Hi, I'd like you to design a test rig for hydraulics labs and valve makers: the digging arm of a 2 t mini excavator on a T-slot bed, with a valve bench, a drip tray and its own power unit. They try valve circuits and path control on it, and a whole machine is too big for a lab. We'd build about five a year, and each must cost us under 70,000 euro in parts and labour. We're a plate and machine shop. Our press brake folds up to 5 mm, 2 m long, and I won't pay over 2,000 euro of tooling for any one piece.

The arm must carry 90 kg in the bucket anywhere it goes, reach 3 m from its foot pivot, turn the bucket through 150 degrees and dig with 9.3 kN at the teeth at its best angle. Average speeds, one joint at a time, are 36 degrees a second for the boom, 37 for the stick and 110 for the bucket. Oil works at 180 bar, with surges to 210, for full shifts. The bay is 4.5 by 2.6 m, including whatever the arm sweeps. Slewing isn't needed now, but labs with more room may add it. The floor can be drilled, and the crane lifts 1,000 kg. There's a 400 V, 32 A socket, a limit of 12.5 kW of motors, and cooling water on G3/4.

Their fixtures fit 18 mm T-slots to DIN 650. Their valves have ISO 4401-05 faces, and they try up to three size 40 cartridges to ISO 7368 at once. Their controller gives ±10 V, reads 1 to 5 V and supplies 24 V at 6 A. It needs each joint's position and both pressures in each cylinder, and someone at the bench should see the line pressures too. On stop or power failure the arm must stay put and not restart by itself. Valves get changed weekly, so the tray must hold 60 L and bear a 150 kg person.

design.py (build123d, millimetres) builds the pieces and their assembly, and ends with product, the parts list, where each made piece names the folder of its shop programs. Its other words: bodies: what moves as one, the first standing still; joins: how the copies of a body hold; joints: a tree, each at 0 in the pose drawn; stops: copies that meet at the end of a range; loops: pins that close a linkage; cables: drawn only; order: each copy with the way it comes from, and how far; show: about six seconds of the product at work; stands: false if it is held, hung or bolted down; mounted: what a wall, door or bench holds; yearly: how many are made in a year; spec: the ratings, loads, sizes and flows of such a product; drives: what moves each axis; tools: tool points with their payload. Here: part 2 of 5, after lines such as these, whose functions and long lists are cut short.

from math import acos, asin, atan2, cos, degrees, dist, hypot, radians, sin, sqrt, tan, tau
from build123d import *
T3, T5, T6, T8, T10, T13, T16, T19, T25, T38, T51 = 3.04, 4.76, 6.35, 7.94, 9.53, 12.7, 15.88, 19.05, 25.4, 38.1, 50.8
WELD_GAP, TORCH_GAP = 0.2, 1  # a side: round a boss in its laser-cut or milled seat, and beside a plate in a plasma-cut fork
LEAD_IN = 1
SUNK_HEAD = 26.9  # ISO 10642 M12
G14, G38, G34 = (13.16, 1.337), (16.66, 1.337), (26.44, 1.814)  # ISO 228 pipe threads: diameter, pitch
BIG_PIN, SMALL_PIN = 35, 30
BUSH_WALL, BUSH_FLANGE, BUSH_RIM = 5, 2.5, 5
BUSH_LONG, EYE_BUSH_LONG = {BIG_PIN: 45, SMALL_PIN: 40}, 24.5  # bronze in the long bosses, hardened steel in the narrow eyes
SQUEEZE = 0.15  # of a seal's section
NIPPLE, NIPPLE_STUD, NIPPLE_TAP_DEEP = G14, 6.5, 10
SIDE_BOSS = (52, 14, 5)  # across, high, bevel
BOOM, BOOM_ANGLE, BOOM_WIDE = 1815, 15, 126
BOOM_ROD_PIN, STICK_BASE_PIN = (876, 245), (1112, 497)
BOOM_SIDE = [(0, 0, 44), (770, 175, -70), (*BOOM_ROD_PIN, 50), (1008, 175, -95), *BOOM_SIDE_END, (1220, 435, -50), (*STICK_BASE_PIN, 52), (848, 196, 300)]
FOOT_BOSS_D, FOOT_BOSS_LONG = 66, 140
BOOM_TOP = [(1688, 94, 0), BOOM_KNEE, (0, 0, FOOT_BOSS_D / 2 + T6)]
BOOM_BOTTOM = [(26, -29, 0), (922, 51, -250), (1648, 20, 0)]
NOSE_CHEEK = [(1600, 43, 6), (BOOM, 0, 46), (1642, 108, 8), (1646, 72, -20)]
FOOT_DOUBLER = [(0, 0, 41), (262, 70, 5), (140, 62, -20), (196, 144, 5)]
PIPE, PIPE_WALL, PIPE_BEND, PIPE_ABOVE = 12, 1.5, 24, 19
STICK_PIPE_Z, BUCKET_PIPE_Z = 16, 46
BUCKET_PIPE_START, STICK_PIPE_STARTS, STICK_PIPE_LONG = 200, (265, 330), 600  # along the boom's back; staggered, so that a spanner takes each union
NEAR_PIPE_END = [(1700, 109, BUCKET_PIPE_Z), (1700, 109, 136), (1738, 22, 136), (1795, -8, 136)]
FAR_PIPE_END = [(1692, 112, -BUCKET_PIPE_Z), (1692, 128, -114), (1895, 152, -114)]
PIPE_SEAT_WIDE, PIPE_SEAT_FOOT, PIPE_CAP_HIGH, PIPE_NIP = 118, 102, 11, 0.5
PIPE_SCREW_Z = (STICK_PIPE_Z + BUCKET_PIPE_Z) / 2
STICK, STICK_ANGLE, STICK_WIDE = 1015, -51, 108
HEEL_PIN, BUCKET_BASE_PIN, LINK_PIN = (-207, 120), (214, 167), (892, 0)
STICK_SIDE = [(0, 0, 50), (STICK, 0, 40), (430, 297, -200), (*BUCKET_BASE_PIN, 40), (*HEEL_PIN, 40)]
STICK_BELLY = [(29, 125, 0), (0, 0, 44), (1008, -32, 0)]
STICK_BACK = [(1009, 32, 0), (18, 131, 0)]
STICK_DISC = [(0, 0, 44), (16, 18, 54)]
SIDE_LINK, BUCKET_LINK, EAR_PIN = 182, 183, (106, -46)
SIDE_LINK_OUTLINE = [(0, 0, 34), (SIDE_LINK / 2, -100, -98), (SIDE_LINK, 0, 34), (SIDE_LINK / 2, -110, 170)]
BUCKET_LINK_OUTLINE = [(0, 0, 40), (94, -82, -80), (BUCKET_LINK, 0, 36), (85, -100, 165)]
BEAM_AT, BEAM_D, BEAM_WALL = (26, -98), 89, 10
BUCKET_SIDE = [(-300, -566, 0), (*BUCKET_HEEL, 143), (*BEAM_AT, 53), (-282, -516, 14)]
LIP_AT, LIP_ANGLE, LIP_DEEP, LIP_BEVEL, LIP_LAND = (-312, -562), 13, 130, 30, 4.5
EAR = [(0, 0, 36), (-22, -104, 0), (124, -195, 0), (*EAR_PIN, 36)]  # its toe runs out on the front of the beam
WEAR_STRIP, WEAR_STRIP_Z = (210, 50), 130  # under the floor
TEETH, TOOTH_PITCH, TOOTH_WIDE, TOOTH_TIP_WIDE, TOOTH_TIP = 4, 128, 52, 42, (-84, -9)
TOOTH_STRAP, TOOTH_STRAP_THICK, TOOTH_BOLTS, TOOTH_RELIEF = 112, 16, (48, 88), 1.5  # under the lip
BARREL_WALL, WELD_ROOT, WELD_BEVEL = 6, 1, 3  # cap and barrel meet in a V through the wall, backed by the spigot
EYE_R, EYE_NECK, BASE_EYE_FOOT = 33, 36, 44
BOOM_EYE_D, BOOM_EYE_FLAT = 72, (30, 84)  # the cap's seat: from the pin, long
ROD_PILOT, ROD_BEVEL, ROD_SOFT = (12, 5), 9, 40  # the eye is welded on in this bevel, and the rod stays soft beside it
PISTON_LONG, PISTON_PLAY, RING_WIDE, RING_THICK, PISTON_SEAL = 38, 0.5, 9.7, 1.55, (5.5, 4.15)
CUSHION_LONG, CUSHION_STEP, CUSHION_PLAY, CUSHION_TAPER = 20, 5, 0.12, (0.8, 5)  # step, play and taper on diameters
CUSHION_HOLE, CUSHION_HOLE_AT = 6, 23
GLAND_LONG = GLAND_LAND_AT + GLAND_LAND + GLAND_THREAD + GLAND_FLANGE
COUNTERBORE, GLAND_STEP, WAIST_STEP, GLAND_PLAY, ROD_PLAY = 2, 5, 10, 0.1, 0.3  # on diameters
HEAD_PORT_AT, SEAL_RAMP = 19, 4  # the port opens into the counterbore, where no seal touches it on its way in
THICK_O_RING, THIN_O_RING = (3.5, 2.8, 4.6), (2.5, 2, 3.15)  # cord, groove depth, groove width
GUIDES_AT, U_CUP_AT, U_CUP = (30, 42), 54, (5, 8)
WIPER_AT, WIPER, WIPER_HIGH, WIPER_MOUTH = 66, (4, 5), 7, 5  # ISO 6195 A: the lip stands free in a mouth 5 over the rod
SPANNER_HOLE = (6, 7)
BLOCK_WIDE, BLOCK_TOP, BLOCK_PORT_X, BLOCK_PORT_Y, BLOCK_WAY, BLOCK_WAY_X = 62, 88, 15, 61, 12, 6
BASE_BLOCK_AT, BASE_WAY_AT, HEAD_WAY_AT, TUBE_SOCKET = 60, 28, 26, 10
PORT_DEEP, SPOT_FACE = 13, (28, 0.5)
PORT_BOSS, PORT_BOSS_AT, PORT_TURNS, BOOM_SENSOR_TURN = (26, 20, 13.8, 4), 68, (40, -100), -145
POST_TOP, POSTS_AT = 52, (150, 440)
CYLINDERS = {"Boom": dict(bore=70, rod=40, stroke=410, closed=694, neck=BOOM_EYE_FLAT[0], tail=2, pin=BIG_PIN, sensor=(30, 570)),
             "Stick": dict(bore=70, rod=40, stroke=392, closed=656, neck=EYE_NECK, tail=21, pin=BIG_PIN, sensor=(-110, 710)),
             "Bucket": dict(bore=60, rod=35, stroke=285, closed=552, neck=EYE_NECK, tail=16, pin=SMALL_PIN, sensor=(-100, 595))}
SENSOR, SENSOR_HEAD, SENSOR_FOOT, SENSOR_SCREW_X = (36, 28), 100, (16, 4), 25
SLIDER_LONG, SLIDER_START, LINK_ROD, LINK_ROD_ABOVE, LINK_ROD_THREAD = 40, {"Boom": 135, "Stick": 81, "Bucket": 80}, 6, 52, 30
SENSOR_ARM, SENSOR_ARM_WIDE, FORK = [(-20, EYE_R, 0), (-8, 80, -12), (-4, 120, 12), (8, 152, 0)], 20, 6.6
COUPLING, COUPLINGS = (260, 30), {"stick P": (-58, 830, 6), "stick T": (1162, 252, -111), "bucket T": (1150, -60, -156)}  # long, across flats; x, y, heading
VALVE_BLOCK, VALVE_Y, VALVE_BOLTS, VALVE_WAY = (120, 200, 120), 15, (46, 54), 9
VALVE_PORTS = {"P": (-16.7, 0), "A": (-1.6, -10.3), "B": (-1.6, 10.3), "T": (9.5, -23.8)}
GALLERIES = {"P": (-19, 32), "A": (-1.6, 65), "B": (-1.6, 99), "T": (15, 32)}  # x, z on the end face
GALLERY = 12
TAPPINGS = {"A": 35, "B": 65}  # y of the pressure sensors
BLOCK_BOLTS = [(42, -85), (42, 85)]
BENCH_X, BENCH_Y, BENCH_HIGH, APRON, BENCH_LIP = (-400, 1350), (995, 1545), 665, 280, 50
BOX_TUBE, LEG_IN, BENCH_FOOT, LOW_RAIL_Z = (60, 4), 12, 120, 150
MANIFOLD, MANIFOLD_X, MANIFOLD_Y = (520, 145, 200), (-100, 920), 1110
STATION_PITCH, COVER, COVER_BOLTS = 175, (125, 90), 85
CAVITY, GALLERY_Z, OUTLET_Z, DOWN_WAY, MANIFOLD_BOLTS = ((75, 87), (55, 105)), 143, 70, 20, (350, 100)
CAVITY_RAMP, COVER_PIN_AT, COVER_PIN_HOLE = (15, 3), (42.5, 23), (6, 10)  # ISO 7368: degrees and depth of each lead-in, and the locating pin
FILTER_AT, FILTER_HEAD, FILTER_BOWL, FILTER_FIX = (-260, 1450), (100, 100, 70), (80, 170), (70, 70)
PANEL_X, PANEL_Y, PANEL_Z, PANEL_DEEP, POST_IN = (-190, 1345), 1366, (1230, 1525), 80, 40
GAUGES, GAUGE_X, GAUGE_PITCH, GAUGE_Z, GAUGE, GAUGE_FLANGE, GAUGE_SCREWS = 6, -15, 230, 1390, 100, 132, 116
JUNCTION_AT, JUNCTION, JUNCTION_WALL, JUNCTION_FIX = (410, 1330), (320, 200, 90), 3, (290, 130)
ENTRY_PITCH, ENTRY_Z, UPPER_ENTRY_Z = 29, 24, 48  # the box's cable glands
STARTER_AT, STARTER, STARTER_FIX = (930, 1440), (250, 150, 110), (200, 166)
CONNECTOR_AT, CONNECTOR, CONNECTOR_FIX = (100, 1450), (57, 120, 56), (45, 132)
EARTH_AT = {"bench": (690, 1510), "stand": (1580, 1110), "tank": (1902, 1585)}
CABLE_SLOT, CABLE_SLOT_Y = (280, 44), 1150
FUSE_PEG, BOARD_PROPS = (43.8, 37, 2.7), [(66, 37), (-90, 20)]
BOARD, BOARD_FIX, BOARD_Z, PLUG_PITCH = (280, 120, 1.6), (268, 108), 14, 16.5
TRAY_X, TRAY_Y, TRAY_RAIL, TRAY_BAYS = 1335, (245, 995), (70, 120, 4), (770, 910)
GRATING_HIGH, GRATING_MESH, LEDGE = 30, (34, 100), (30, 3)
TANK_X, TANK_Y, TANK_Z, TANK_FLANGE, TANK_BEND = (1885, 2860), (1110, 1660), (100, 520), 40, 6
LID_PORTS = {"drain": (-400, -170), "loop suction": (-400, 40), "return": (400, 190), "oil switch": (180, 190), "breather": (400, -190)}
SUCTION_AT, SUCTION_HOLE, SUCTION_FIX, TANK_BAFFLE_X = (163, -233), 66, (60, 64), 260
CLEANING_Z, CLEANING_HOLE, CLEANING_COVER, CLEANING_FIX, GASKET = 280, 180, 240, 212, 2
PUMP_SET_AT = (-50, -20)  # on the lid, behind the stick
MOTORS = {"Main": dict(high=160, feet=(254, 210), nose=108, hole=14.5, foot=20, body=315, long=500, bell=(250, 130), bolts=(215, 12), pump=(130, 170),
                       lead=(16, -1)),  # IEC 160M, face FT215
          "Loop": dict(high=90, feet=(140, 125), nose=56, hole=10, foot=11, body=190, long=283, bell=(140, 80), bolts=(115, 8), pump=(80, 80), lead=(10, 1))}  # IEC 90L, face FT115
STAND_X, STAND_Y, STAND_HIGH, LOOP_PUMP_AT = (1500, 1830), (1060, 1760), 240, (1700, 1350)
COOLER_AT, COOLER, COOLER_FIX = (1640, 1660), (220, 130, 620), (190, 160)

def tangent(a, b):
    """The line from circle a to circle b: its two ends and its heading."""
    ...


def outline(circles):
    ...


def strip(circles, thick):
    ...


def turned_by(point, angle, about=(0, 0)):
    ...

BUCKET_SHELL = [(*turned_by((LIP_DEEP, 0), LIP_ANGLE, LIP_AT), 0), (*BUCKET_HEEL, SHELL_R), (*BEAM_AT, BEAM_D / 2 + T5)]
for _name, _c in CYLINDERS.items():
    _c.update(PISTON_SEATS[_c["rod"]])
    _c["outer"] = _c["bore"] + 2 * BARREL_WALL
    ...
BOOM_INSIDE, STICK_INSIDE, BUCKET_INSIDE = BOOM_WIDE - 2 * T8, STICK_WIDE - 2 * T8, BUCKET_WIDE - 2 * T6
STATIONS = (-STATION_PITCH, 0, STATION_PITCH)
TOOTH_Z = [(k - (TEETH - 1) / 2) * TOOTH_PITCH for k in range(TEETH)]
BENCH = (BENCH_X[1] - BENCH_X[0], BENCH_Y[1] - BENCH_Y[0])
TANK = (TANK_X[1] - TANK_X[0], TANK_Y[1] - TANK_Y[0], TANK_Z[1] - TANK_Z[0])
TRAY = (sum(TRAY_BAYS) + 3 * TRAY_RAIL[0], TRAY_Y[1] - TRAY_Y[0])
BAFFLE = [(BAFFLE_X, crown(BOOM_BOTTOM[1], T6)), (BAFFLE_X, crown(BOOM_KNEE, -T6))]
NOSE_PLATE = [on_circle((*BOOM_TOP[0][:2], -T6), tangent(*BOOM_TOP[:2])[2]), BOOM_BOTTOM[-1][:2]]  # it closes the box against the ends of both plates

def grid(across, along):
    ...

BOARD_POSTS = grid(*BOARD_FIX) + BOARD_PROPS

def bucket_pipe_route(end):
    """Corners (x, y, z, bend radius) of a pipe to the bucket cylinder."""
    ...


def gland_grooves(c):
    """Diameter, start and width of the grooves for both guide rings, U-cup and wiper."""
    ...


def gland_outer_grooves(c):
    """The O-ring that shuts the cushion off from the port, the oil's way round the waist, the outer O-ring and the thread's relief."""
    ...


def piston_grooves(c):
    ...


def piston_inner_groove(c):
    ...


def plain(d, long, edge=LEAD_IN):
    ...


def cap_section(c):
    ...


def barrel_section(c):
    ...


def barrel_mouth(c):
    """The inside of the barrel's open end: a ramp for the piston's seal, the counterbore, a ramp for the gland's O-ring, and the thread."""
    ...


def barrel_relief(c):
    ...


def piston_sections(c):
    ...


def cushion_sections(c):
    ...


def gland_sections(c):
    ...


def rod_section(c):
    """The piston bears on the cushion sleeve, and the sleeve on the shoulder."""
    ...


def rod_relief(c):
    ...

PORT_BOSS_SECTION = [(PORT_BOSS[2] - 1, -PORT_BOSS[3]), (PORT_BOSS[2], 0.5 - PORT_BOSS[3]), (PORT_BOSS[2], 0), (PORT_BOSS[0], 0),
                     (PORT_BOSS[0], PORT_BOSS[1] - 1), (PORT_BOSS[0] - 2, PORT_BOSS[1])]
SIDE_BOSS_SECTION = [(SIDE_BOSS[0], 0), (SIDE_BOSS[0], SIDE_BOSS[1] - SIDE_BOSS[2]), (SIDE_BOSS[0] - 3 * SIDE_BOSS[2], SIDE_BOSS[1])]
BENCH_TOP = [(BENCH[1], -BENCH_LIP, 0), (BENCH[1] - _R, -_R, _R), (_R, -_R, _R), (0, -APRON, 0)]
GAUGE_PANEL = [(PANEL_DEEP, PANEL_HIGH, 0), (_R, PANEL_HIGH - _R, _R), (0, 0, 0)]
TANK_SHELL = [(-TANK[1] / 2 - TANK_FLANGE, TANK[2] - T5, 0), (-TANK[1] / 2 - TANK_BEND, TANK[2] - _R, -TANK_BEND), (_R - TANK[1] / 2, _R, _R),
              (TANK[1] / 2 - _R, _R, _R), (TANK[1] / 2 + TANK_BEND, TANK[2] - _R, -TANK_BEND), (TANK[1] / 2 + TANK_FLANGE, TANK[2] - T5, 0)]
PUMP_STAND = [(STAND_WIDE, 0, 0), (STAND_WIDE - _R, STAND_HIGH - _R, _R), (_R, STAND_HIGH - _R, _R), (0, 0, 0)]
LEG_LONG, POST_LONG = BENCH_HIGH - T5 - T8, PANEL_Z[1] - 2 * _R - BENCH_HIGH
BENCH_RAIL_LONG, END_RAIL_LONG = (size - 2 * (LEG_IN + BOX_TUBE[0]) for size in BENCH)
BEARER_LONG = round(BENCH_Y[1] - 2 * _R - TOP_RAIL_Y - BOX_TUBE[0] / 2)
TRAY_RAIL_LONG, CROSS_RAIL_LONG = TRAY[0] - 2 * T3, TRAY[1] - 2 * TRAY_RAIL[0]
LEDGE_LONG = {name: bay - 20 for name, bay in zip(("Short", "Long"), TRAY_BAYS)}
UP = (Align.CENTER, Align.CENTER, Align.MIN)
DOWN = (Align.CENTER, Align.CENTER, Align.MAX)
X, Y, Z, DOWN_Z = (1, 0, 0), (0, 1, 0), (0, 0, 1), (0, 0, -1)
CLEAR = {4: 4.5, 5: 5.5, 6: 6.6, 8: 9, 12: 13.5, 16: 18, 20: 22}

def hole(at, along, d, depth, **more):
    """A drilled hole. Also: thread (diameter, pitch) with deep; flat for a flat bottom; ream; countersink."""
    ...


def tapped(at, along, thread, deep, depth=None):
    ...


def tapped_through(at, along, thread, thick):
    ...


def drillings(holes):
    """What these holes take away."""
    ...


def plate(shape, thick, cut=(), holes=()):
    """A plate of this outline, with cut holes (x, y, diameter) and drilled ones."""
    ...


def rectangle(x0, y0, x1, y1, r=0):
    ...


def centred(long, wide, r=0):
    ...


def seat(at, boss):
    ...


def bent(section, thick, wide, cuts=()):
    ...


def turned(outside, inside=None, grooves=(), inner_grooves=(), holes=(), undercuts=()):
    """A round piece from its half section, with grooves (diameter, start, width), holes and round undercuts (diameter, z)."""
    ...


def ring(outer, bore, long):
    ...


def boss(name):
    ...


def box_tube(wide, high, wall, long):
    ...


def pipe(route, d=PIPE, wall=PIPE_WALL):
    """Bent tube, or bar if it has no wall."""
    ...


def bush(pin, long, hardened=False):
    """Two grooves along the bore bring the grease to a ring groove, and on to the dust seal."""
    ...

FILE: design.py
def make_small_bush():
    return bush(SMALL_PIN, BUSH_LONG[SMALL_PIN])


def make_large_eye_bush():
    return bush(BIG_PIN, EYE_BUSH_LONG, hardened=True)


def make_small_eye_bush():
    return bush(SMALL_PIN, EYE_BUSH_LONG, hardened=True)


SIDE_BOSS_HOLE = tapped_through((0, 0, SIDE_BOSS[1]), (0, 0, -1), 12, SIDE_BOSS[1])


def make_side_boss():
    return turned(SIDE_BOSS_SECTION, holes=[SIDE_BOSS_HOLE])


# ================================================================ Boom

def make_boom_side():
    return plate(outline(BOOM_SIDE), T8, [seat((0, 0), "Foot boss"), seat(BOOM_ROD_PIN, "Boom lug boss"), seat(STICK_BASE_PIN, "Boom lug boss")])


def make_boom_top():
    return bent(BOOM_TOP, T6, BOOM_INSIDE)


def make_boom_bottom():
    return bent(BOOM_BOTTOM, T6, BOOM_INSIDE)


def baffle(ends):
    high = dist(*ends)
    return plate(rectangle(0, -BOOM_INSIDE / 2, high, BOOM_INSIDE / 2), T6, [(high / 2, 0, 8)])  # the hole vents the box


def make_boom_baffle():
    return baffle(BAFFLE)


def make_boom_nose_plate():
    return baffle(NOSE_PLATE)


def make_nose_cheek():
    return plate(outline(NOSE_CHEEK), T13, [seat((BOOM, 0), "Main collar")])


def make_foot_doubler():
    return plate(outline(FOOT_DOUBLER), T5, [seat((0, 0), "Foot boss")])


def make_foot_boss():
    return boss("Foot boss")


def make_boom_lug_boss():
    return boss("Boom lug boss")


PIPE_SEAT_HOLES = [tapped_through((s * PIPE_SCREW_Z, -PIPE_NIP, T13 / 2), (0, -1, 0), 6, PIPE_ABOVE) for s in (-1, 1)]
PIPE_CAP_HOLES = [hole((0, PIPE_CAP_HIGH, T13 / 2), (0, -1, 0), CLEAR[6], PIPE_CAP_HIGH + 1)]
PIPE_NOTCHES = [(s * z, 0, PIPE) for z in (STICK_PIPE_Z, BUCKET_PIPE_Z) for s in (-1, 1)]


def make_pipe_seat():
    top, foot = PIPE_SEAT_WIDE / 2, PIPE_SEAT_FOOT / 2
    return plate(outline([(-foot, -PIPE_ABOVE, 0), (foot, -PIPE_ABOVE, 0), (top, -PIPE_NIP, 0), (-top, -PIPE_NIP, 0)]), T13, PIPE_NOTCHES, PIPE_SEAT_HOLES)


def make_pipe_cap():
    """One screw between two pipes presses both."""
    half = PIPE_SEAT_WIDE / 2 - PIPE_SCREW_Z
    return plate(rectangle(-half, PIPE_NIP, half, PIPE_CAP_HIGH), T13, [(z - PIPE_SCREW_Z, 0, PIPE) for z in (STICK_PIPE_Z, BUCKET_PIPE_Z)], PIPE_CAP_HOLES)


def make_stick_pipe():
    return ring(PIPE, PIPE - 2 * PIPE_WALL, STICK_PIPE_LONG)


def make_near_bucket_pipe():
    return pipe(bucket_pipe_route(NEAR_PIPE_END))


def make_far_bucket_pipe():
    return pipe(bucket_pipe_route(FAR_PIPE_END))


# ================================================================ Stick and linkage

def make_stick_side():
    return plate(outline(STICK_SIDE), T8, [seat((0, 0), "Pivot boss"), seat(LINK_PIN, "Nose boss"), seat((STICK, 0), "Nose boss"), seat(HEEL_PIN, "Heel boss"),
                                           seat(BUCKET_BASE_PIN, "Stick lug boss")])


def make_stick_belly():
    return bent(STICK_BELLY, T5, STICK_INSIDE)


STICK_BACK_LONG = round(dist(STICK_BACK[0][:2], STICK_BACK[1][:2]))


def make_stick_back():
    return plate(rectangle(0, -STICK_INSIDE / 2, STICK_BACK_LONG, STICK_INSIDE / 2), T5, [(STICK_BACK_LONG - 60, 0, 6)])  # the hole vents the box


def make_stick_disc():
    return plate(outline(STICK_DISC), T5, [seat((0, 0), "Pivot boss")])


def make_pivot_boss():
    return boss("Pivot boss")


def make_nose_boss():
    return boss("Nose boss")


def make_heel_boss():
    return boss("Heel boss")


def make_stick_lug_boss():
    return boss("Stick lug boss")


def make_side_link():
    return plate(outline(SIDE_LINK_OUTLINE), T13, [seat((x, 0), "Link collar") for x in (0, SIDE_LINK)])


def make_bucket_link_plate():
    return plate(outline(BUCKET_LINK_OUTLINE), T13, [seat((x, 0), "Nose boss") for x in (0, BUCKET_LINK)])


def make_knuckle_boss():
    return boss("Knuckle boss")


# ================================================================ Bucket

LIP_HOLES = [hole((x, -z, T13), (0, 0, -1), CLEAR[12], T13 + 1, countersink=SUNK_HEAD) for x in TOOTH_BOLTS for z in TOOTH_Z]
TOOTH_HOLES = [hole((x, 0, 0), (0, 0, -1), CLEAR[12], TOOTH_STRAP_THICK + 1) for x in TOOTH_BOLTS]


def make_bucket_side():
    return plate(outline(BUCKET_SIDE), T6, [(*BEAM_AT, 6)])  # the hole vents the beam


def make_bucket_shell():
    return bent(BUCKET_SHELL, T5, BUCKET_INSIDE)


def make_bucket_beam():
    return ring(BEAM_D, BEAM_D - 2 * BEAM_WALL, BUCKET_INSIDE)


def make_bucket_lip():
    with BuildPart() as lip:
        with BuildSketch(Plane.XZ):
            Polygon((0, 0), (LIP_DEEP, 0), (LIP_DEEP, T13), ((T13 - LIP_LAND) * cos(radians(LIP_BEVEL)) / sin(radians(LIP_BEVEL)), T13), (0, LIP_LAND),
                    align=None)
        extrude(amount=BUCKET_INSIDE / 2, both=True)
        add(drillings(LIP_HOLES), mode=Mode.SUBTRACT)
    return lip.part


def make_bucket_ear():
    start, end, _ = tangent(*BUCKET_SHELL[1:])
    with BuildPart() as ear:
        with BuildSketch():
            add(outline(EAR))
            with Locations(BEAM_AT):
                Circle(BEAM_D / 2 + WELD_GAP, mode=Mode.SUBTRACT)
            Polygon(start, end, BEAM_AT, (-60, BEAM_AT[1]), (-60, start[1]), align=None, mode=Mode.SUBTRACT)  # it lies on the shell's back
            with Locations((0, 0), EAR_PIN):
                Circle(seat((0, 0), "Link collar")[2] / 2, mode=Mode.SUBTRACT)
        extrude(amount=T13)
    return ear.part


def make_wear_strip():
    return plate(rectangle(0, -WEAR_STRIP[1] / 2, WEAR_STRIP[0], WEAR_STRIP[1] / 2, 8), T6)


def tooth_blank():
    """x runs back from the lip's edge, and the strap lies under z = 0."""
    (tip, drop), strap = TOOTH_TIP, -TOOTH_STRAP_THICK
    with BuildPart() as tooth:
        with BuildSketch(Plane.XZ):
            add(outline([(tip + 3, drop, 3), (-10, strap + 24, 28), (30, strap - 60, -60), (TOOTH_STRAP, strap, 0), (TOOTH_STRAP, 0, 0), (0, 0, 0),
                         (-5, 8, 5)]))
            Circle(TOOTH_RELIEF, mode=Mode.SUBTRACT)
        extrude(amount=TOOTH_WIDE / 2, both=True)
        with BuildSketch():
            add(outline([(tip + 14, 14 - TOOTH_TIP_WIDE / 2, 14.5), (-10, 1 - TOOTH_WIDE / 2, 0), (TOOTH_STRAP - 13, 13 - TOOTH_WIDE / 2, 12),
                         (TOOTH_STRAP - 13, TOOTH_WIDE / 2 - 13, 12), (-10, TOOTH_WIDE / 2 - 1, 0), (tip + 14, TOOTH_TIP_WIDE / 2 - 14, 14.5)]))
        extrude(amount=40, both=True, mode=Mode.INTERSECT)
    return tooth.part


def make_tooth():
    with BuildPart() as tooth:
        add(tooth_blank())
        add(drillings(TOOTH_HOLES), mode=Mode.SUBTRACT)
    return tooth.part


# ================================================================ Cylinders

LARGE, SMALL = CYLINDERS["Stick"], CYLINDERS["Bucket"]
BOOM_PORTS = list(zip(PORT_TURNS, (PORT_BOSS_AT, CYLINDERS["Boom"]["gland_at"] + HEAD_PORT_AT)))  # round the barrel, and along it
ROD_EYE_HOLE = hole((-EYE_NECK, 0, T51 / 2), X, ROD_PILOT[0], ROD_PILOT[1] + 1)
EYE_NIPPLE_HOLE = tapped((EYE_R, 0, T51 / 2), (-1, 0, 0), NIPPLE, NIPPLE_TAP_DEEP, 16)  # the bucket's rod eye gets no grease from its pin
PORT_BOSS_HOLES = [tapped((0, 0, PORT_BOSS[1]), (0, 0, -1), G38, PORT_DEEP, PORT_DEEP + 2.5),
                   hole((0, 0, PORT_BOSS[1]), (0, 0, -1), 10, PORT_BOSS[1] + PORT_BOSS[3] + 1)]


def eye(pin, foot, holes=()):
    """The pin lies along z; the neck, this wide at its foot, lies toward -x."""
    with BuildPart() as part:
        extrude(outline([(-EYE_NECK, -foot / 2, 0), (0, 0, EYE_R), (-EYE_NECK, foot / 2, 0)]), amount=T51)
        Cylinder(pin / 2 + BUSH_WALL, T51, align=UP, mode=Mode.SUBTRACT)
        chamfer(part.edges().filter_by(GeomType.CIRCLE).filter_by(lambda e: e.is_closed), LEAD_IN)
        if holes:
            add(drillings(holes), mode=Mode.SUBTRACT)
    return part.part


def make_large_base_eye():
    return eye(BIG_PIN, BASE_EYE_FOOT)


def make_small_base_eye():
    return eye(SMALL_PIN, BASE_EYE_FOOT)


def make_large_rod_eye():
    return eye(BIG_PIN, 2 * EYE_R, [ROD_EYE_HOLE])


def make_small_rod_eye():
    return eye(SMALL_PIN, 2 * EYE_R, [ROD_EYE_HOLE, EYE_NIPPLE_HOLE])


def make_boom_cylinder_eye():
    with BuildPart() as part:
        add(boss("Boom cylinder eye"))
        with Locations((BOOM_EYE_FLAT[0], 0, FOOT_BOSS_LONG / 2)):
            Box(BOOM_EYE_D, BOOM_EYE_D, BOOM_EYE_FLAT[1], align=(Align.MIN, Align.CENTER, Align.CENTER), mode=Mode.SUBTRACT)
    return part.part


def make_large_cylinder_cap():
    return turned(cap_section(LARGE))


def make_small_cylinder_cap():
    return turned(cap_section(SMALL))


def barrel_holes(name):
    c = CYLINDERS[name]
    top, through = c["outer"] / 2, BARREL_WALL + 4
    if name == "Boom":
        return [hole((*turned_by((0, top), turn), z - c["barrel_at"]), (*turned_by((0, -1), turn), 0), round(PORT_BOSS[2]), through) for turn, z in BOOM_PORTS]
    return [hole((side * BLOCK_WAY_X, top, z - c["barrel_at"]), (0, -1, 0), BLOCK_WAY, through) for side,
            z in ((-1, BASE_BLOCK_AT + BASE_WAY_AT), (1, c["head_block_at"] + HEAD_WAY_AT))]


def barrel(name):
    c = CYLINDERS[name]
    return turned(barrel_section(c), [(c["bore"], 0), *barrel_mouth(c)], inner_grooves=[barrel_relief(c)], holes=barrel_holes(name))


def make_boom_cylinder_barrel():
    return barrel("Boom")


def make_stick_cylinder_barrel():
    return barrel("Stick")


def make_bucket_cylinder_barrel():
    return barrel("Bucket")


def rod(name):
    return turned(rod_section(CYLINDERS[name]), grooves=[rod_relief(CYLINDERS[name])])


def make_boom_cylinder_rod():
    return rod("Boom")


def make_stick_cylinder_rod():
    return rod("Stick")


def make_bucket_cylinder_rod():
    return rod("Bucket")


def piston(c):
    return turned(*piston_sections(c), piston_grooves(c), [piston_inner_groove(c)])


def make_large_piston():
    return piston(LARGE)


def make_small_piston():
    return piston(SMALL)


def make_large_cushion_sleeve():
    return turned(*cushion_sections(LARGE))


def make_small_cushion_sleeve():
    return turned(*cushion_sections(SMALL))


def gland_holes(c):
    """Four for the pin spanner, and four that lead the oil from the rod to the waist."""
    waist, wall = (c["bore"] - WAIST_STEP) / 2, (c["bore"] - WAIST_STEP - c["rod"] - CUSHION_STEP) / 2
    return ([hole((*turned_by(((c["rod"] + 2 * WIPER[0] + c["outer"]) / 4 - 1, 0), 45 + 90 * k), GLAND_LONG), DOWN_Z, *SPANNER_HOLE) for k in range(4)]
            + [hole((*turned_by((waist, 0), 90 * k), CUSHION_HOLE_AT), (*turned_by((-1, 0), 90 * k), 0), CUSHION_HOLE, wall + 1) for k in range(4)])


def gland(c):
    return turned(*gland_sections(c), gland_outer_grooves(c), gland_grooves(c), gland_holes(c))


def make_large_gland():
    return gland(LARGE)


def make_small_gland():
    return gland(SMALL)


PORT_FACES = [hole((s * BLOCK_PORT_X, BLOCK_PORT_Y, 0), Z, *SPOT_FACE, flat=True) for s in (-1, 1)]


def block_holes(c, kind):
    """A base block takes both hoses, a head block the transfer tube; like a post, each carries a foot of the sensor."""
    saddle = sqrt((c["outer"] / 2 + WELD_GAP) ** 2 - BLOCK_WAY_X ** 2)
    rising = lambda x, z: hole((x, saddle, z), (0, 1, 0), BLOCK_WAY, BLOCK_PORT_Y + 3 - saddle)
    port = lambda x, depth: tapped((x, BLOCK_PORT_Y, 0), (0, 0, 1), G38, PORT_DEEP + 2, depth)
    socket = lambda z, way, depth: hole((BLOCK_PORT_X, BLOCK_PORT_Y, z), (0, 0, way), PIPE + 0.1, depth)
    feet = [tapped((s * SENSOR_SCREW_X, POST_TOP if kind == "post" else BLOCK_TOP, T38 / 2), (0, -1, 0), 5, 10) for s in (-1, 1)]
    return feet + {"base": [port(-BLOCK_PORT_X, BASE_WAY_AT + 5), port(BLOCK_PORT_X, 20), socket(T51, -1, T51 - 20), rising(-BLOCK_WAY_X, BASE_WAY_AT)],
                   "head": [socket(0, 1, HEAD_WAY_AT + 4), rising(BLOCK_WAY_X, HEAD_WAY_AT)], "post": []}[kind]


def block_outline(c, kind):
    with BuildSketch() as shape:
        add(rectangle(-BLOCK_WIDE / 2, c["outer"] / 2 - 10, BLOCK_WIDE / 2, POST_TOP if kind == "post" else BLOCK_TOP, 2))
        Circle(c["outer"] / 2 + WELD_GAP, mode=Mode.SUBTRACT)
    return shape.face()


def block(c, kind):
    return plate(block_outline(c, kind), T51 if kind == "base" else T38, holes=block_holes(c, kind) + PORT_FACES * (kind == "base"))


def make_large_base_block():
    return block(LARGE, "base")


def make_small_base_block():
    return block(SMALL, "base")


def make_large_head_block():
    return block(LARGE, "head")


def make_small_head_block():
    return block(SMALL, "head")


def make_sensor_post():
    return block(LARGE, "post")


def make_port_boss():
    return turned(PORT_BOSS_SECTION, holes=PORT_BOSS_HOLES)


def transfer_tube_long(c):
    return round(c["head_block_at"] - BASE_BLOCK_AT - T51 + 2 * TUBE_SOCKET)


def make_stick_transfer_tube():
    return ring(PIPE, PIPE - 2 * PIPE_WALL, transfer_tube_long(LARGE))


def make_bucket_transfer_tube():
    return ring(PIPE, PIPE - 2 * PIPE_WALL, transfer_tube_long(SMALL))


def make_sensor_arm():
    with BuildPart() as arm:
        extrude(strip(SENSOR_ARM, T5), amount=SENSOR_ARM_WIDE / 2, both=True)
        with BuildSketch(Plane.YZ):  # a fork for the link rod
            with Locations((BLOCK_TOP + LINK_ROD_ABOVE + 10, 0)):
                SlotCenterToCenter(20, FORK)
        extrude(amount=20, both=True, mode=Mode.SUBTRACT)
    return arm.part


def make_boom_sensor_arm():
    tip = turned_by((0, POST_TOP + LINK_ROD_ABOVE), BOOM_SENSOR_TURN)
    with BuildPart() as arm:
        with BuildSketch():
            add(outline([(20, -EYE_R, 0), (-15, -EYE_R, 0), (*tip, 12)]))
            with Locations(turned_by((0, POST_TOP + LINK_ROD_ABOVE + 10), BOOM_SENSOR_TURN)):  # a fork for the link rod
                SlotCenterToCenter(20, FORK, rotation=90 + BOOM_SENSOR_TURN, mode=Mode.SUBTRACT)
        extrude(amount=T5)
    return arm.part


def link_rod(name):
    return turned(plain(LINK_ROD, CYLINDERS[name]["link_rod"], 0.5))


def make_boom_link_rod():
    return link_rod("Boom")


def make_stick_link_rod():
    return link_rod("Stick")


def make_bucket_link_rod():
    return link_rod("Bucket")


# ================================================================ Valve blocks, manifolds and bench

def valve_block_holes():
    wide, long, high = VALVE_BLOCK
    holes = [hole((x, y, high), (0, 0, -1), CLEAR[12], high + 1) for x, y in BLOCK_BOLTS]
    holes += [tapped((x, VALVE_Y + y, high), (0, 0, -1), 6, 13) for x, y in grid(*VALVE_BOLTS)]
    for port, (x, y) in VALVE_PORTS.items():
        across, level = GALLERIES[port]
        mouth = (across, long / 2, level), (0, -1, 0)
        holes += [tapped(*mouth, G38, PORT_DEEP + 2), hole(*mouth, GALLERY, long / 2 - VALVE_Y - y + 2),
                  hole((x, VALVE_Y + y, high), (0, 0, -1), VALVE_WAY, high - level)]
    along, level = GALLERIES["T"]
    holes.append(tapped((along, -long / 2, level), Y, G14, PORT_DEEP + 1, long / 2 + VALVE_Y + VALVE_PORTS["T"][1]))  # for flushing
    return holes + [tapped((wide / 2, y, GALLERIES[port][1]), (-1, 0, 0), G14, PORT_DEEP + 1, wide / 2 - GALLERIES[port][0]) for port, y in TAPPINGS.items()]


def make_valve_block():
    with BuildPart() as part:
        Box(*VALVE_BLOCK, align=UP)
        for cut in drillings(valve_block_holes()):
            add(cut, mode=Mode.SUBTRACT)
    return part.part

def manifold_holes():
    long, deep, high = MANIFOLD
    holes = [tapped((s * long / 2, 0, GALLERY_Z), (-s, 0, 0), G34, 18, long / 2 - CAVITY[0][0] / 2 + 4) for s in (-1, 1)]
    holes += [tapped((x, y, 0), (0, 0, 1), 12, 19) for x, y in grid(*MANIFOLD_BOLTS)]
    holes += [tapped((STATION_PITCH / 2, deep / 2, GALLERY_Z), (0, -1, 0), G14, PORT_DEEP + 1, deep / 2)]
    for at in STATIONS:
        holes += [hole((at, 0, high), (0, 0, -1), DOWN_WAY, high - OUTLET_Z + 5), tapped((at, -deep / 2, OUTLET_Z), (0, 1, 0), G38, PORT_DEEP + 2, deep / 2)]
        holes += [tapped((at + x, y, high), (0, 0, -1), 20, 35) for x, y in grid(COVER_BOLTS, COVER_BOLTS)]
        holes.append(hole((at + COVER_PIN_AT[0], COVER_PIN_AT[1], high), DOWN_Z, *COVER_PIN_HOLE))
    return holes


def cavity_steps():
    """Diameter, top and floor of each step, under the cover's face."""
    return [(d, top, floor) for (d, floor), top in zip(CAVITY, (0, CAVITY[0][1]))]


def make_manifold():
    with BuildPart() as part:
        Box(*MANIFOLD, align=UP)
        with Locations(*[(x, 0, MANIFOLD[2]) for x in STATIONS]):  # ISO 7368 cavities, size 40
            for d, top, floor in cavity_steps():
                Cylinder(d / 2, floor, align=DOWN, mode=Mode.SUBTRACT)
                with Locations((0, 0, -top)):
                    Cone(d / 2, d / 2 + CAVITY_RAMP[1] * tan(radians(CAVITY_RAMP[0])), CAVITY_RAMP[1], align=DOWN, mode=Mode.SUBTRACT)
        for cut in drillings(manifold_holes()):
            add(cut, mode=Mode.SUBTRACT)
    return part.part


def on_bench(x, y):
    """A place on the bench in the top's own frame."""
    return y - BENCH_Y[0], 0, x - sum(BENCH_X) / 2


BENCH_BOLT_HOLES = [hole(on_bench(c + x, MANIFOLD_Y + y), (0, -1, 0), CLEAR[12], T5 + 1) for c in MANIFOLD_X for x, y in grid(*MANIFOLD_BOLTS)]
BENCH_BOLT_HOLES += [hole(on_bench(FILTER_AT[0] + x, FILTER_AT[1] + y), (0, -1, 0), CLEAR[12], T5 + 1) for x, y in grid(*FILTER_FIX)]
BENCH_TAPPED_HOLES = [tapped_through(on_bench(at[0] + x, at[1] + y), (0, -1, 0), 5, T5)
                      for at, fix in ((JUNCTION_AT, JUNCTION_FIX), (STARTER_AT, STARTER_FIX), (CONNECTOR_AT, CONNECTOR_FIX)) for x, y in grid(*fix)]
BENCH_TAPPED_HOLES.append(tapped_through(on_bench(*EARTH_AT["bench"]), (0, -1, 0), 5, T5))


def make_bench_top():
    with BuildPart() as top:
        extrude(strip(BENCH_TOP, T5), amount=BENCH[0] / 2, both=True)
        with BuildSketch(Plane(on_bench(JUNCTION_AT[0], CABLE_SLOT_Y), x_dir=Z, z_dir=(0, -1, 0))):
            SlotOverall(*CABLE_SLOT)
        extrude(amount=T5, mode=Mode.SUBTRACT)
        add(drillings(BENCH_BOLT_HOLES + BENCH_TAPPED_HOLES), mode=Mode.SUBTRACT)
    return top.part


def make_bench_leg():
    return box_tube(BOX_TUBE[0], *BOX_TUBE, LEG_LONG)


def make_bench_rail():
    return box_tube(BOX_TUBE[0], *BOX_TUBE, BENCH_RAIL_LONG)


def make_bench_end_rail():
    return box_tube(BOX_TUBE[0], *BOX_TUBE, END_RAIL_LONG)


def make_post_bearer():
    return box_tube(BOX_TUBE[0], *BOX_TUBE, BEARER_LONG)


def make_bench_foot():
    return plate(rectangle(-BENCH_FOOT + 40, -40, 40, 40, 8), T8, [(60 - BENCH_FOOT, 0, CLEAR[12])])


def make_panel_post():
    return box_tube(BOX_TUBE[0], *BOX_TUBE, POST_LONG)


GAUGE_PLACES = [(GAUGE_Z - PANEL_Z[0], GAUGE_X + k * GAUGE_PITCH - sum(PANEL_X) / 2) for k in range(GAUGES)]
GAUGE_FIX = [turned_by((0, GAUGE_SCREWS / 2), 120 * k) for k in range(3)]
PANEL_HOLES = [tapped_through((0, up + v, along + u), (1, 0, 0), 4, T5) for up, along in GAUGE_PLACES for u, v in GAUGE_FIX]


def make_gauge_panel():
    windows = [hole((0, up, along), (1, 0, 0), GAUGE + 1, T5 + 1) for up, along in GAUGE_PLACES]
    return bent(GAUGE_PANEL, T5, PANEL_X[1] - PANEL_X[0], drillings(windows + PANEL_HOLES))


def make_junction_board():
    return plate(centred(*BOARD[:2]), BOARD[2], [(x, y, 3.2) for x, y in BOARD_POSTS] + [FUSE_PEG])


# ================================================================ Drip tray and power unit

def make_tray_pan():
    return plate(centred(*TRAY), T3)


def make_tray_rail():
    return box_tube(*TRAY_RAIL, TRAY_RAIL_LONG)


def make_tray_cross_rail():
    return box_tube(*TRAY_RAIL, CROSS_RAIL_LONG)


def make_tray_rail_cap():
    return plate(centred(TRAY_RAIL[0] - 2, TRAY_RAIL[1] - 2, 2 * TRAY_RAIL[2] - 1), T3, [(0, 0, 4)])


def ledge(long):
    with BuildPart() as part:
        with BuildSketch():
            Rectangle(*LEDGE, align=Align.MIN)
            Rectangle(*LEDGE[::-1], align=Align.MIN)
        extrude(amount=long)
    return part.part


def make_short_ledge():
    return ledge(LEDGE_LONG["Short"])


def make_long_ledge():
    return ledge(LEDGE_LONG["Long"])


def motor_feet(m):
    return [(-m["nose"] - m["feet"][1] / 2 + x, y) for x, y in grid(m["feet"][1], m["feet"][0])]


MAIN_FEET = [turned_by(p, 180, PUMP_SET_AT) for p in motor_feet(MOTORS["Main"])]
LID_HOLES = [tapped_through((*p, T13), (0, 0, -1), G34, T13) for p in LID_PORTS.values()] + [tapped_through((*p, T13), (0, 0, -1), 12, T13) for p in MAIN_FEET]
SUCTION_SCREWS = [turned_by(p, 0, SUCTION_AT) for p in grid(*SUCTION_FIX)]
LID_EARTH = (EARTH_AT["tank"][0] - sum(TANK_X) / 2, EARTH_AT["tank"][1] - sum(TANK_Y) / 2)
LID_HOLES += [tapped_through((*p, T13), DOWN_Z, 8, T13) for p in SUCTION_SCREWS] + [tapped((*LID_EARTH, T13), DOWN_Z, 5, 8.5, 10)]
CLEANING_SCREWS = [turned_by((CLEANING_FIX / 2, 0), 22.5 + 45 * k) for k in range(8)]
SIGHT_GLASS_Z, DRAIN_Z = TANK_Z[1] - 90, TANK_Z[0] + 35
TANK_END_HOLES = [tapped_through((0, z, T6), (0, 0, -1), G34, T6) for z in (SIGHT_GLASS_Z, DRAIN_Z)]
TANK_END_HOLES += [tapped_through((x, CLEANING_Z + y, T6), DOWN_Z, 6, T6) for x, y in CLEANING_SCREWS]
STAND_BOLTS = [turned_by(p, 90, LOOP_PUMP_AT) for p in motor_feet(MOTORS["Loop"])] + [turned_by(p, 0, COOLER_AT) for p in grid(*COOLER_FIX)]


def on_stand(x, y):
    return x - STAND_X[0], STAND_HIGH, sum(STAND_Y) / 2 - y


STAND_HOLES = [hole(on_stand(*p), (0, -1, 0), CLEAR[8], T5 + 1) for p in STAND_BOLTS] + [tapped_through(on_stand(*EARTH_AT["stand"]), (0, -1, 0), 5, T5)]


def make_tank_shell():
    return bent(TANK_SHELL, T5, TANK[0])


def tank_end(cut=(), holes=()):
    half = TANK[1] / 2 + TANK_FLANGE
    shape = outline([(-half, 0, 0), (120 - half, 0, 0), (170 - half, 40, -20), (half - 170, 40, -20), (half - 120, 0, 0), (half, 0, 0), (half, TANK_Z[1], 0),
                     (-half, TANK_Z[1], 0)])
    return plate(shape, T6, cut, holes)


def make_tank_end():
    return tank_end()


def make_tank_service_end():
    return tank_end([(0, CLEANING_Z, CLEANING_HOLE)], TANK_END_HOLES)


def make_cleaning_cover():
    return plate(Circle(CLEANING_COVER / 2).face(), T6, [(*p, 8) for p in CLEANING_SCREWS])


def make_tank_baffle():
    half = TANK[1] / 2 - T5
    return plate(outline([(50 - half, 0, 0), (half - 50, 0, 0), (half, 50, 0), (half, TANK[2] * 0.7, 0), (-half, TANK[2] * 0.7, 0), (-half, 50, 0)]), T5)


def make_tank_lid():
    return plate(centred(TANK[0] + 30, TANK[1] + 2 * TANK_FLANGE + 20, 10), T13, [(*SUCTION_AT, SUCTION_HOLE)], LID_HOLES)


def make_pump_stand():
    return bent(PUMP_STAND, T5, STAND_Y[1] - STAND_Y[0], drillings(STAND_HOLES))


# ================================================================ Bought parts

HEX = {6: (10, 4, 5.2), 8: (13, 5.3, 6.8), 12: (18, 7.5, 10.8), 16: (24, 10, 14.8), 20: (30, 12.5, 18)}  # across flats, head, nut
CAP_HEAD = {3: (5.5, 2.5), 4: (7, 3), 5: (8.5, 4), 6: (10, 5), 8: (13, 6), 12: (18, 10), 16: (24, 14), 20: (30, 17)}  # across, key
LOCK_NUT_HIGH = {8: 9.2, 12: 14.4}
HOSE, BIG_HOSE, SUCTION_HOSE, GAUGE_PIPE = 17, 28, 44, 6
CABLE, TRUNK, EARTH_WIRE = 6, 10, 5
STUD, HOSE_END_LONG, UNION_GRIP = 12, 58, 14
VALVE, VALVE_SEAT, VALVE_COIL = (70, 110, 80), 30, (60, 110)
SANDWICH = 50  # port relief valves under each valve
COIL_SEAT, COIL_THREAD = Location((0, -VALVE[1] / 2, 40), (90, 0, 0)), (24, 1.5)
COVER_SEAT, PRESSURE_VALVE = 70, (100, 100, 110)


def hexagon(af, z, high):
    with BuildPart() as part:
        with BuildSketch(Plane.XY.offset(z)):
            RegularPolygon(af / 2, 6, major_radius=False)
        extrude(amount=high)
    return part.part


def make_hex_bolt(d, long):
    with BuildPart() as bolt:
        add(turned([(d - 1.2, -long), (d, 0.6 - long), (d, 0)]))
        add(hexagon(HEX[d][0], 0, HEX[d][1]))
    return bolt.part


def make_cap_screw(d, long):
    head, key = CAP_HEAD[d]
    with BuildPart() as screw:
        add(turned([(0.85 * d, -long), (d, 0.075 * d - long), (d, 0), (head, 0), (head, 0.9 * d), (head - 0.2 * d, d)]))
        add(hexagon(key, 0.45 * d, d), mode=Mode.SUBTRACT)
    return screw.part


def make_sunk_screw(d, long):
    with BuildPart() as screw:
        add(turned([(d - 2.4, -long), (d, 1.2 - long), (d, (d - SUNK_HEAD) / 2), (SUNK_HEAD, 0)]))
        add(hexagon(8, -4.3, 5), mode=Mode.SUBTRACT)
    return screw.part


def make_nut(d, locking=False):
    af, _, high = HEX[d]
    with BuildPart() as nut:
        add(hexagon(af, 0, high))
        if locking:
            add(turned([(0.94 * af, high), (0.8 * af, LOCK_NUT_HIGH[d])]))
        Cylinder(d / 2, 3 * d, align=UP, mode=Mode.SUBTRACT)
    return nut.part


def make_piston_nut(c):
    af, high = c["nut"]
    with BuildPart() as nut:
        add([hexagon(af, 0, 0.8 * high), turned([(af - 2, 0.8 * high), (af - 6, high)])])
        Cylinder(c["thread"][0] / 2, high, align=UP, mode=Mode.SUBTRACT)
    return nut.part


def make_t_nut(d):
    """DIN 508 for an 18 mm slot; its shoulders lie on z = 0."""
    with BuildPart() as nut:
        Box(28, 28, 10, align=DOWN)
        Box(17.7, 28, 10, align=UP)
        Cylinder(d / 2, 20, mode=Mode.SUBTRACT)
    return nut.part


def make_grease_nipple():
    """DIN 71412 A."""
    with BuildPart() as nipple:
        add(turned([(NIPPLE[0] - 1.2, -NIPPLE_STUD), (NIPPLE[0], 0.6 - NIPPLE_STUD), (NIPPLE[0], 0), (6, 0), (6, 3), (4.9, 4.4), (4.9, 5.8), (6.5, 6.8),
                    (6.5, 7.9), (3.2, 10.5)]))
        add(hexagon(14, 0, 3), rotation=(0, 0, 30))
        with Locations((0, 0, 10.5)):
            Cylinder(1, 1, mode=Mode.SUBTRACT)
            with Locations((0, 0, -0.9)):
                Sphere(0.9)  # the ball that closes it
        with Locations((0, 0, -NIPPLE_STUD)):
            Cylinder(1.25, NIPPLE_STUD + 3, align=UP, mode=Mode.SUBTRACT)
    return nipple.part


def make_lip_ring(shaft, wall, high, press=0):
    """A wiper or dust seal, its lip toward +z."""
    lip = shaft - 2 * SQUEEZE * wall
    return turned([(shaft + 2 * wall + press, 0), (shaft + 2 * wall + press, 0.6 * high), (shaft + wall, 0.7 * high), (shaft + 1, high)],
                  [(shaft + 0.6, 0), (lip, 0.8 * high), (lip, high)])


def make_u_cup(rod_d):
    w, h = U_CUP[0], U_CUP[1] - 1
    flank = [(0.2, 1), (0.42, 1), (0.5 + SQUEEZE / 2, 0.82), (0.45, 0.4), (0.48, 0.06), (0.43, 0)]  # from the middle, in widths and heights
    with BuildPart() as seal:
        with BuildSketch(Plane.XZ):
            Polygon(*[((rod_d + w) / 2 + u * w, v * h) for u, v in [(0, 0.55), *[(-u, v) for u, v in flank], *flank[::-1]]], align=None)
            fillet(vertices().sort_by_distance(((rod_d + w) / 2, 0.55 * h))[0], 0.1 * w)
        revolve(axis=Axis.Z)
    return seal.part


def make_piston_seal(bore):
    deep, wide = PISTON_SEAL
    return ring(bore + 2 * SQUEEZE * deep, bore - 2 * deep, wide - 0.4)


def make_split_ring(bore):
    with BuildPart() as band:
        add(ring(bore + 2 * RING_THICK - 0.04, bore, RING_WIDE - 0.2))
        with Locations((bore / 2, 0, 0)):
            Box(4 * RING_THICK, 2, 3 * RING_WIDE, mode=Mode.SUBTRACT)
    return band.part


O_RINGS = {f"{size} {name} O-ring": sizes for size, c in (("Large", LARGE), ("Small", SMALL)) for name, sizes in
           (("nose", (c["bore"] - 4, THIN_O_RING[0])), ("gland", (c["bore"] - 4, THICK_O_RING[0])), ("piston", (c["land"], THIN_O_RING[0])))}  # bore, cord


def make_o_ring(bore, cord):
    with BuildPart() as seal:
        Torus((bore + cord) / 2, cord / 2)
    return seal.part


def ferrule(hose, start, end):
    d = hose + 6
    return turned([(d - 2, start), (d, start + 1), (d, end - 1), (d - 2, end)],
                  [(0.5 * hose, start), (0.5 * hose, start + 6), (hose + 0.4, start + 6), (hose + 0.4, end)])


def make_hose_end(thread, hose):
    """A stud fitting with a swivel nut and a crimped ferrule."""
    af = hose + 5
    with BuildPart() as end:
        add(turned([(thread[0] - 2, -STUD), (thread[0], 1 - STUD), (thread[0], 0), (af - 4, 0), (af - 4, 28)]))
        add([hexagon(af, 0, 8), hexagon(af, 11, 15), ferrule(hose, 28, HOSE_END_LONG)])
        Cylinder(0.25 * hose, 2 * HOSE_END_LONG, mode=Mode.SUBTRACT)
    return end.part


TEE_AT, TEE_LONG = 34, 90


def make_tee_hose_end():
    """A swivel tee on a stud; one hose leaves on its axis and one toward +x."""
    with BuildPart() as end:
        add(turned([(G34[0] - 2, -STUD), (G34[0], 1 - STUD), (G34[0], 0), (29, 0), (29, TEE_LONG - 30)]))
        add([hexagon(33, 0, 14), ferrule(BIG_HOSE, TEE_LONG - 30, TEE_LONG)])
        with Locations(Location((0, 0, TEE_AT), (0, 90, 0))):
            Cylinder(13, 28, align=UP)
            add(ferrule(BIG_HOSE, 28, HOSE_END_LONG))
            Cylinder(0.25 * BIG_HOSE, 40, align=UP, mode=Mode.SUBTRACT)
        Cylinder(0.25 * BIG_HOSE, 2 * TEE_LONG, mode=Mode.SUBTRACT)
    return end.part


def make_hose_coupling():
    """Both halves of a quick coupling, each with its hose end; it lies on its hexagons."""
    half, af = COUPLING[0] / 2, COUPLING[1]
    with BuildPart() as coupling:
        add(turned([(18, 40 - half), (18, -45), (af - 2, -45), (af - 2, 10), (24, 12), (24, 45), (18, 45), (18, half - 40)]))
        with Locations(Location(), Rotation(180, 0, 0)):
            add([hexagon(af, 45, 16), hexagon(22, 66, 16), ferrule(HOSE, half - 40, half)])
        Cylinder(0.25 * HOSE, 2 * half, mode=Mode.SUBTRACT)
    return coupling.part


def make_elbow_hose_end():
    """A banjo end; the hose leaves toward +x."""
    with BuildPart() as end:
        add(turned([(G38[0] - 2, -STUD), (G38[0], 1 - STUD), (G38[0], 0), (26, 0), (26, 22)]))
        add(hexagon(22, 22, 6))
        with Locations(Location((0, 0, 12), (0, 90, 0))):
            Cylinder(8, 20, align=UP)
            add(ferrule(HOSE, 18, 48))
            Cylinder(0.25 * HOSE, 30, align=UP, mode=Mode.SUBTRACT)
        Cylinder(0.25 * HOSE, 30, mode=Mode.SUBTRACT)
    return end.part


def make_pipe_union():
    """A cutting-ring nut on a crimped hose end; the pipe ends at z = 0."""
    with BuildPart() as union:
        add([hexagon(22, -UNION_GRIP, 18), turned([(16, 4), (16, 16)]), hexagon(19, 7, 7), ferrule(HOSE, 16, 46)])
        Cylinder(PIPE / 2, UNION_GRIP, align=DOWN, mode=Mode.SUBTRACT)
        Cylinder(0.25 * HOSE, 60, mode=Mode.SUBTRACT)
    return union.part


def make_pressure_sensor():
    with BuildPart() as sensor:
        add(turned([(G14[0] - 2, -STUD), (G14[0], 1 - STUD), (G14[0], 0), (20, 0), (20, 36), (14, 38), (14, 50)]))
        add(hexagon(22, 0, 10))
    return sensor.part


def make_position_sensor(name):
    """The profile with its head, plug and two feet; it lies on y = 0 and runs along z."""
    start, long = CYLINDERS[name]["sensor"]
    with BuildPart() as sensor:
        with BuildSketch():
            with Locations((0, SENSOR_FOOT[1] + SENSOR[1] / 2)):
                RectangleRounded(*SENSOR, 4)
                with GridLocations(SENSOR[0], 10, 2, 2):
                    Rectangle(4, 3, mode=Mode.SUBTRACT)
        extrude(amount=long)
        with BuildSketch():
            with Locations((0, 21)):
                RectangleRounded(SENSOR[0] + 4, 38, 5)
        extrude(amount=SENSOR_HEAD)
        with Locations((0, 21, 0)):
            Cylinder(7.5, 14, align=DOWN)
        for z in CYLINDERS[name]["feet"]:
            with Locations((0, SENSOR_FOOT[1] / 2, z - start)):
                Box(BLOCK_WIDE, SENSOR_FOOT[1], SENSOR_FOOT[0])
            add(drillings([hole((s * SENSOR_SCREW_X, SENSOR_FOOT[1], z - start), (0, -1, 0), CLEAR[5], 5, flat=True) for s in (-1, 1)]), mode=Mode.SUBTRACT)
    return sensor.part


def make_sensor_slider():
    top = SENSOR_FOOT[1] + SENSOR[1]
    with BuildPart() as slider:
        with BuildSketch():
            add(rectangle(-SENSOR[0] / 2 - 4, top - 16, SENSOR[0] / 2 + 4, top + 9, 3))
            add(rectangle(-7, top, 7, LINK_ROD_ABOVE + 7, 3))
            add(rectangle(-SENSOR[0] / 2 - 0.2, 0, SENSOR[0] / 2 + 0.2, top + 0.2), mode=Mode.SUBTRACT)
            with Locations(*[(s * SENSOR[0] / 2, SENSOR_FOOT[1] + SENSOR[1] / 2 + 5) for s in (-1, 1)]):  # ribs that run in the profile's grooves
                Rectangle(3.4, 2.6)
        extrude(amount=SLIDER_LONG)
        with Locations((0, LINK_ROD_ABOVE, SLIDER_LONG)):
            Cylinder(LINK_ROD / 2, 18, align=DOWN, mode=Mode.SUBTRACT)
    return slider.part


def make_valve_body():
    with BuildPart() as valve:
        Box(*VALVE, align=UP)
        fillet(valve.edges().group_by(Axis.Z)[-1], 8)
        with BuildSketch(Plane.XZ.offset(-VALVE[1] / 2)):
            with Locations((0, 42)):
                RectangleRounded(VALVE_COIL[0], 68, 18)
        extrude(amount=-85)
        with Locations(*grid(*VALVE_BOLTS)):
            Cylinder(CLEAR[6] / 2, VALVE_SEAT, align=UP, mode=Mode.SUBTRACT)
            with Locations((0, 0, VALVE_SEAT)):
                Cylinder(6, VALVE[2], align=UP, mode=Mode.SUBTRACT)
        with Locations(*VALVE_PORTS.values()):
            Cylinder(VALVE_WAY / 2, 20, align=UP, mode=Mode.SUBTRACT)
        with Locations(COIL_SEAT):
            Cylinder(COIL_THREAD[0] / 2, STUD + 3, align=DOWN, mode=Mode.SUBTRACT)
    return valve.part


def make_port_relief_valve():
    """A sandwich plate with ISO 4401-05 on both faces, and an adjuster at each end."""
    with BuildPart() as valve:
        add(plate(centred(*VALVE[:2], 2), SANDWICH, [(*p, CLEAR[6]) for p in grid(*VALVE_BOLTS)] + [(*p, VALVE_WAY) for p in VALVE_PORTS.values()]))
        with Locations(*[Location((0, s * VALVE[1] / 2, SANDWICH / 2), (-90 * s, 0, 0)) for s in (-1, 1)]):
            add([hexagon(24, 0, 14), turned([(16, 14), (16, 40)])])
    return valve.part


def make_valve_coil():
    with BuildPart() as coil:
        extrude(centred(VALVE_COIL[0], VALVE_COIL[0], 6), amount=VALVE_COIL[1])
        Cylinder(COIL_THREAD[0] / 2, STUD, align=DOWN)
        with Locations((0, VALVE_COIL[0] / 2 + 15, 35)):  # plug
            Box(30, 30, 30)
    return coil.part


def cavity_cover(plug):
    """A cover with its locating pin and test point, on this half section in the cavity."""
    with BuildPart() as cover:
        Box(COVER[0], COVER[0], COVER[1], align=UP)
        chamfer(cover.edges().filter_by(Axis.Z) + cover.edges().group_by(Axis.Z)[-1], 2)
        add(turned([*plug, (CAVITY[0][0] - 0.1, -35), (CAVITY[0][0] - 0.1, 0)]))
        add([hexagon(17, COVER[1], 8), turned([(12, COVER[1]), (12, COVER[1] + 26)])])
        with Locations(COVER_PIN_AT):
            Cylinder(2.5, COVER_PIN_HOLE[1] - 3, align=DOWN)
        with Locations(*grid(COVER_BOLTS, COVER_BOLTS)):
            Cylinder(CLEAR[20] / 2, COVER_SEAT, align=UP, mode=Mode.SUBTRACT)
            with Locations((0, 0, COVER_SEAT)):
                Cylinder(16.5, COVER[1], align=UP, mode=Mode.SUBTRACT)
    return cover.part


def make_cartridge_valve():
    (wide, step), (narrow, deep) = CAVITY
    return cavity_cover([(narrow - 0.1, 0.5 - deep), (narrow - 0.1, 0.5 - step), (wide - 12, 0.5 - step), (wide - 12, -35)])


def make_blanking_cover():
    return cavity_cover([])


FILTER_REACH = FILTER_HEAD[0] / 2 + 36


def make_pressure_filter():
    """The oil enters at +y and leaves toward -x; the bowl unscrews upward."""
    high, (bowl, long) = FILTER_HEAD[2], FILTER_BOWL
    with BuildPart() as part:
        extrude(centred(*FILTER_HEAD[:2], 4), amount=high)
        add([turned([(bowl, high), (bowl, high + long - 10), (bowl - 20, high + long)]), hexagon(27, high + long, 14)])
        with Locations(Location((0, 0, high / 2), (-90, 0, 0)), Location((0, 0, high / 2), (0, -90, 0))):
            add(ferrule(BIG_HOSE, FILTER_HEAD[0] / 2 - 2, FILTER_REACH))
        with Locations(*grid(*FILTER_FIX)):
            Cylinder(6, 20, align=UP, mode=Mode.SUBTRACT)
    return part.part


def make_pressure_valve():
    """Screwed in by its stud; the hose leaves on its axis, and the adjuster stands toward +x."""
    with BuildPart() as valve:
        add([turned([(G34[0] - 2, -16), (G34[0], -15), (G34[0], 0), (30, 0), (30, 14)]), hexagon(36, 0, 12)])
        with Locations((0, 0, 14)):
            Box(*PRESSURE_VALVE, align=UP)
        add(ferrule(BIG_HOSE, 14 + PRESSURE_VALVE[2], 54 + PRESSURE_VALVE[2]))
        with Locations(Location((PRESSURE_VALVE[0] / 2, 0, 14 + PRESSURE_VALVE[2] / 2), (0, 90, 0))):
            add(hexagon(32, 0, 20))
            Cylinder(10, 45, align=UP)
    return valve.part


def make_gauge_case():
    with BuildPart() as case:
        add(turned([(14, -66), (14, -44), (GAUGE, -44), (GAUGE, 0), (GAUGE_FLANGE, 0), (GAUGE_FLANGE, 2), (GAUGE + 6, 2), (GAUGE + 4, 10)],
                   [(0, -66), (0, 3), (GAUGE - 6, 3), (GAUGE - 6, 10)]))
        with Locations(*GAUGE_FIX):
            Cylinder(CLEAR[4] / 2, 6, mode=Mode.SUBTRACT)
    return case.part


def make_gauge_dial():
    with BuildPart() as dial:
        Cylinder(GAUGE / 2 - 3, 2, align=UP)
        with BuildSketch(Plane.XY.offset(2)):
            with PolarLocations(GAUGE / 2 - 10, 11, -45, 270, endpoint=True):
                Rectangle(8, 1.2)
        extrude(amount=-0.5, mode=Mode.SUBTRACT)
        Cylinder(1.5, 5, align=UP)
    return dial.part


def make_gauge_pointer():
    return plate(outline([(0, 0, 4), (-25, 25, 0.8)]), 2, [(0, 0, 3)])


PLUG_X = [(k - 7) * PLUG_PITCH for k in range(15)]  # three position sensors, eight pressure sensors, three valves and the stop button
POSITION_SOCKETS, VALVE_SOCKETS = (0, 1, 2), (5, 8, 11)
OUTLETS = {"supply": (30, TRUNK), "contactor": (115, CABLE), "controller": (-40, TRUNK), "oil switch": (80, CABLE)}  # x, cable
PLUG_Z = 21
# The front glands stand in threes, two below and one above, so that an open spanner swings on each with all the others in place
ENTRIES = [((2 * group + step / 2) * ENTRY_PITCH, ENTRY_Z if step else UPPER_ENTRY_Z) for group in range(-2, 3) for step in (-1, 0, 1)]
# Nylon glands M12 x 1.5 and M16 x 1.5, EN 62444: across flats of body and dome nut, across flats of the locknut, height over the wall
ENTRY_GLANDS = {CABLE: (15, 18, 21), TRUNK: (19, 22, 23)}
ENTRY_HEX, ENTRY_NECK, ENTRY_DOME_HEX, ENTRY_LOCKNUT = 5, 1, 8, 5  # heights


def entry_gland(cable):
    """Body and dome nut stand on the wall's outer face at z = 0; the locknut lies behind the wall."""
    flats, locknut, high = ENTRY_GLANDS[cable]
    with BuildPart() as gland:
        Cylinder(flats / 2 - 0.5, high, align=UP)
        fillet(gland.edges().sort_by(Axis.Z)[-1], 3)
        add([hexagon(flats, 0, ENTRY_HEX), hexagon(flats, ENTRY_HEX + ENTRY_NECK, ENTRY_DOME_HEX),
             hexagon(locknut, -JUNCTION_WALL - ENTRY_LOCKNUT, ENTRY_LOCKNUT)])
    return gland.part
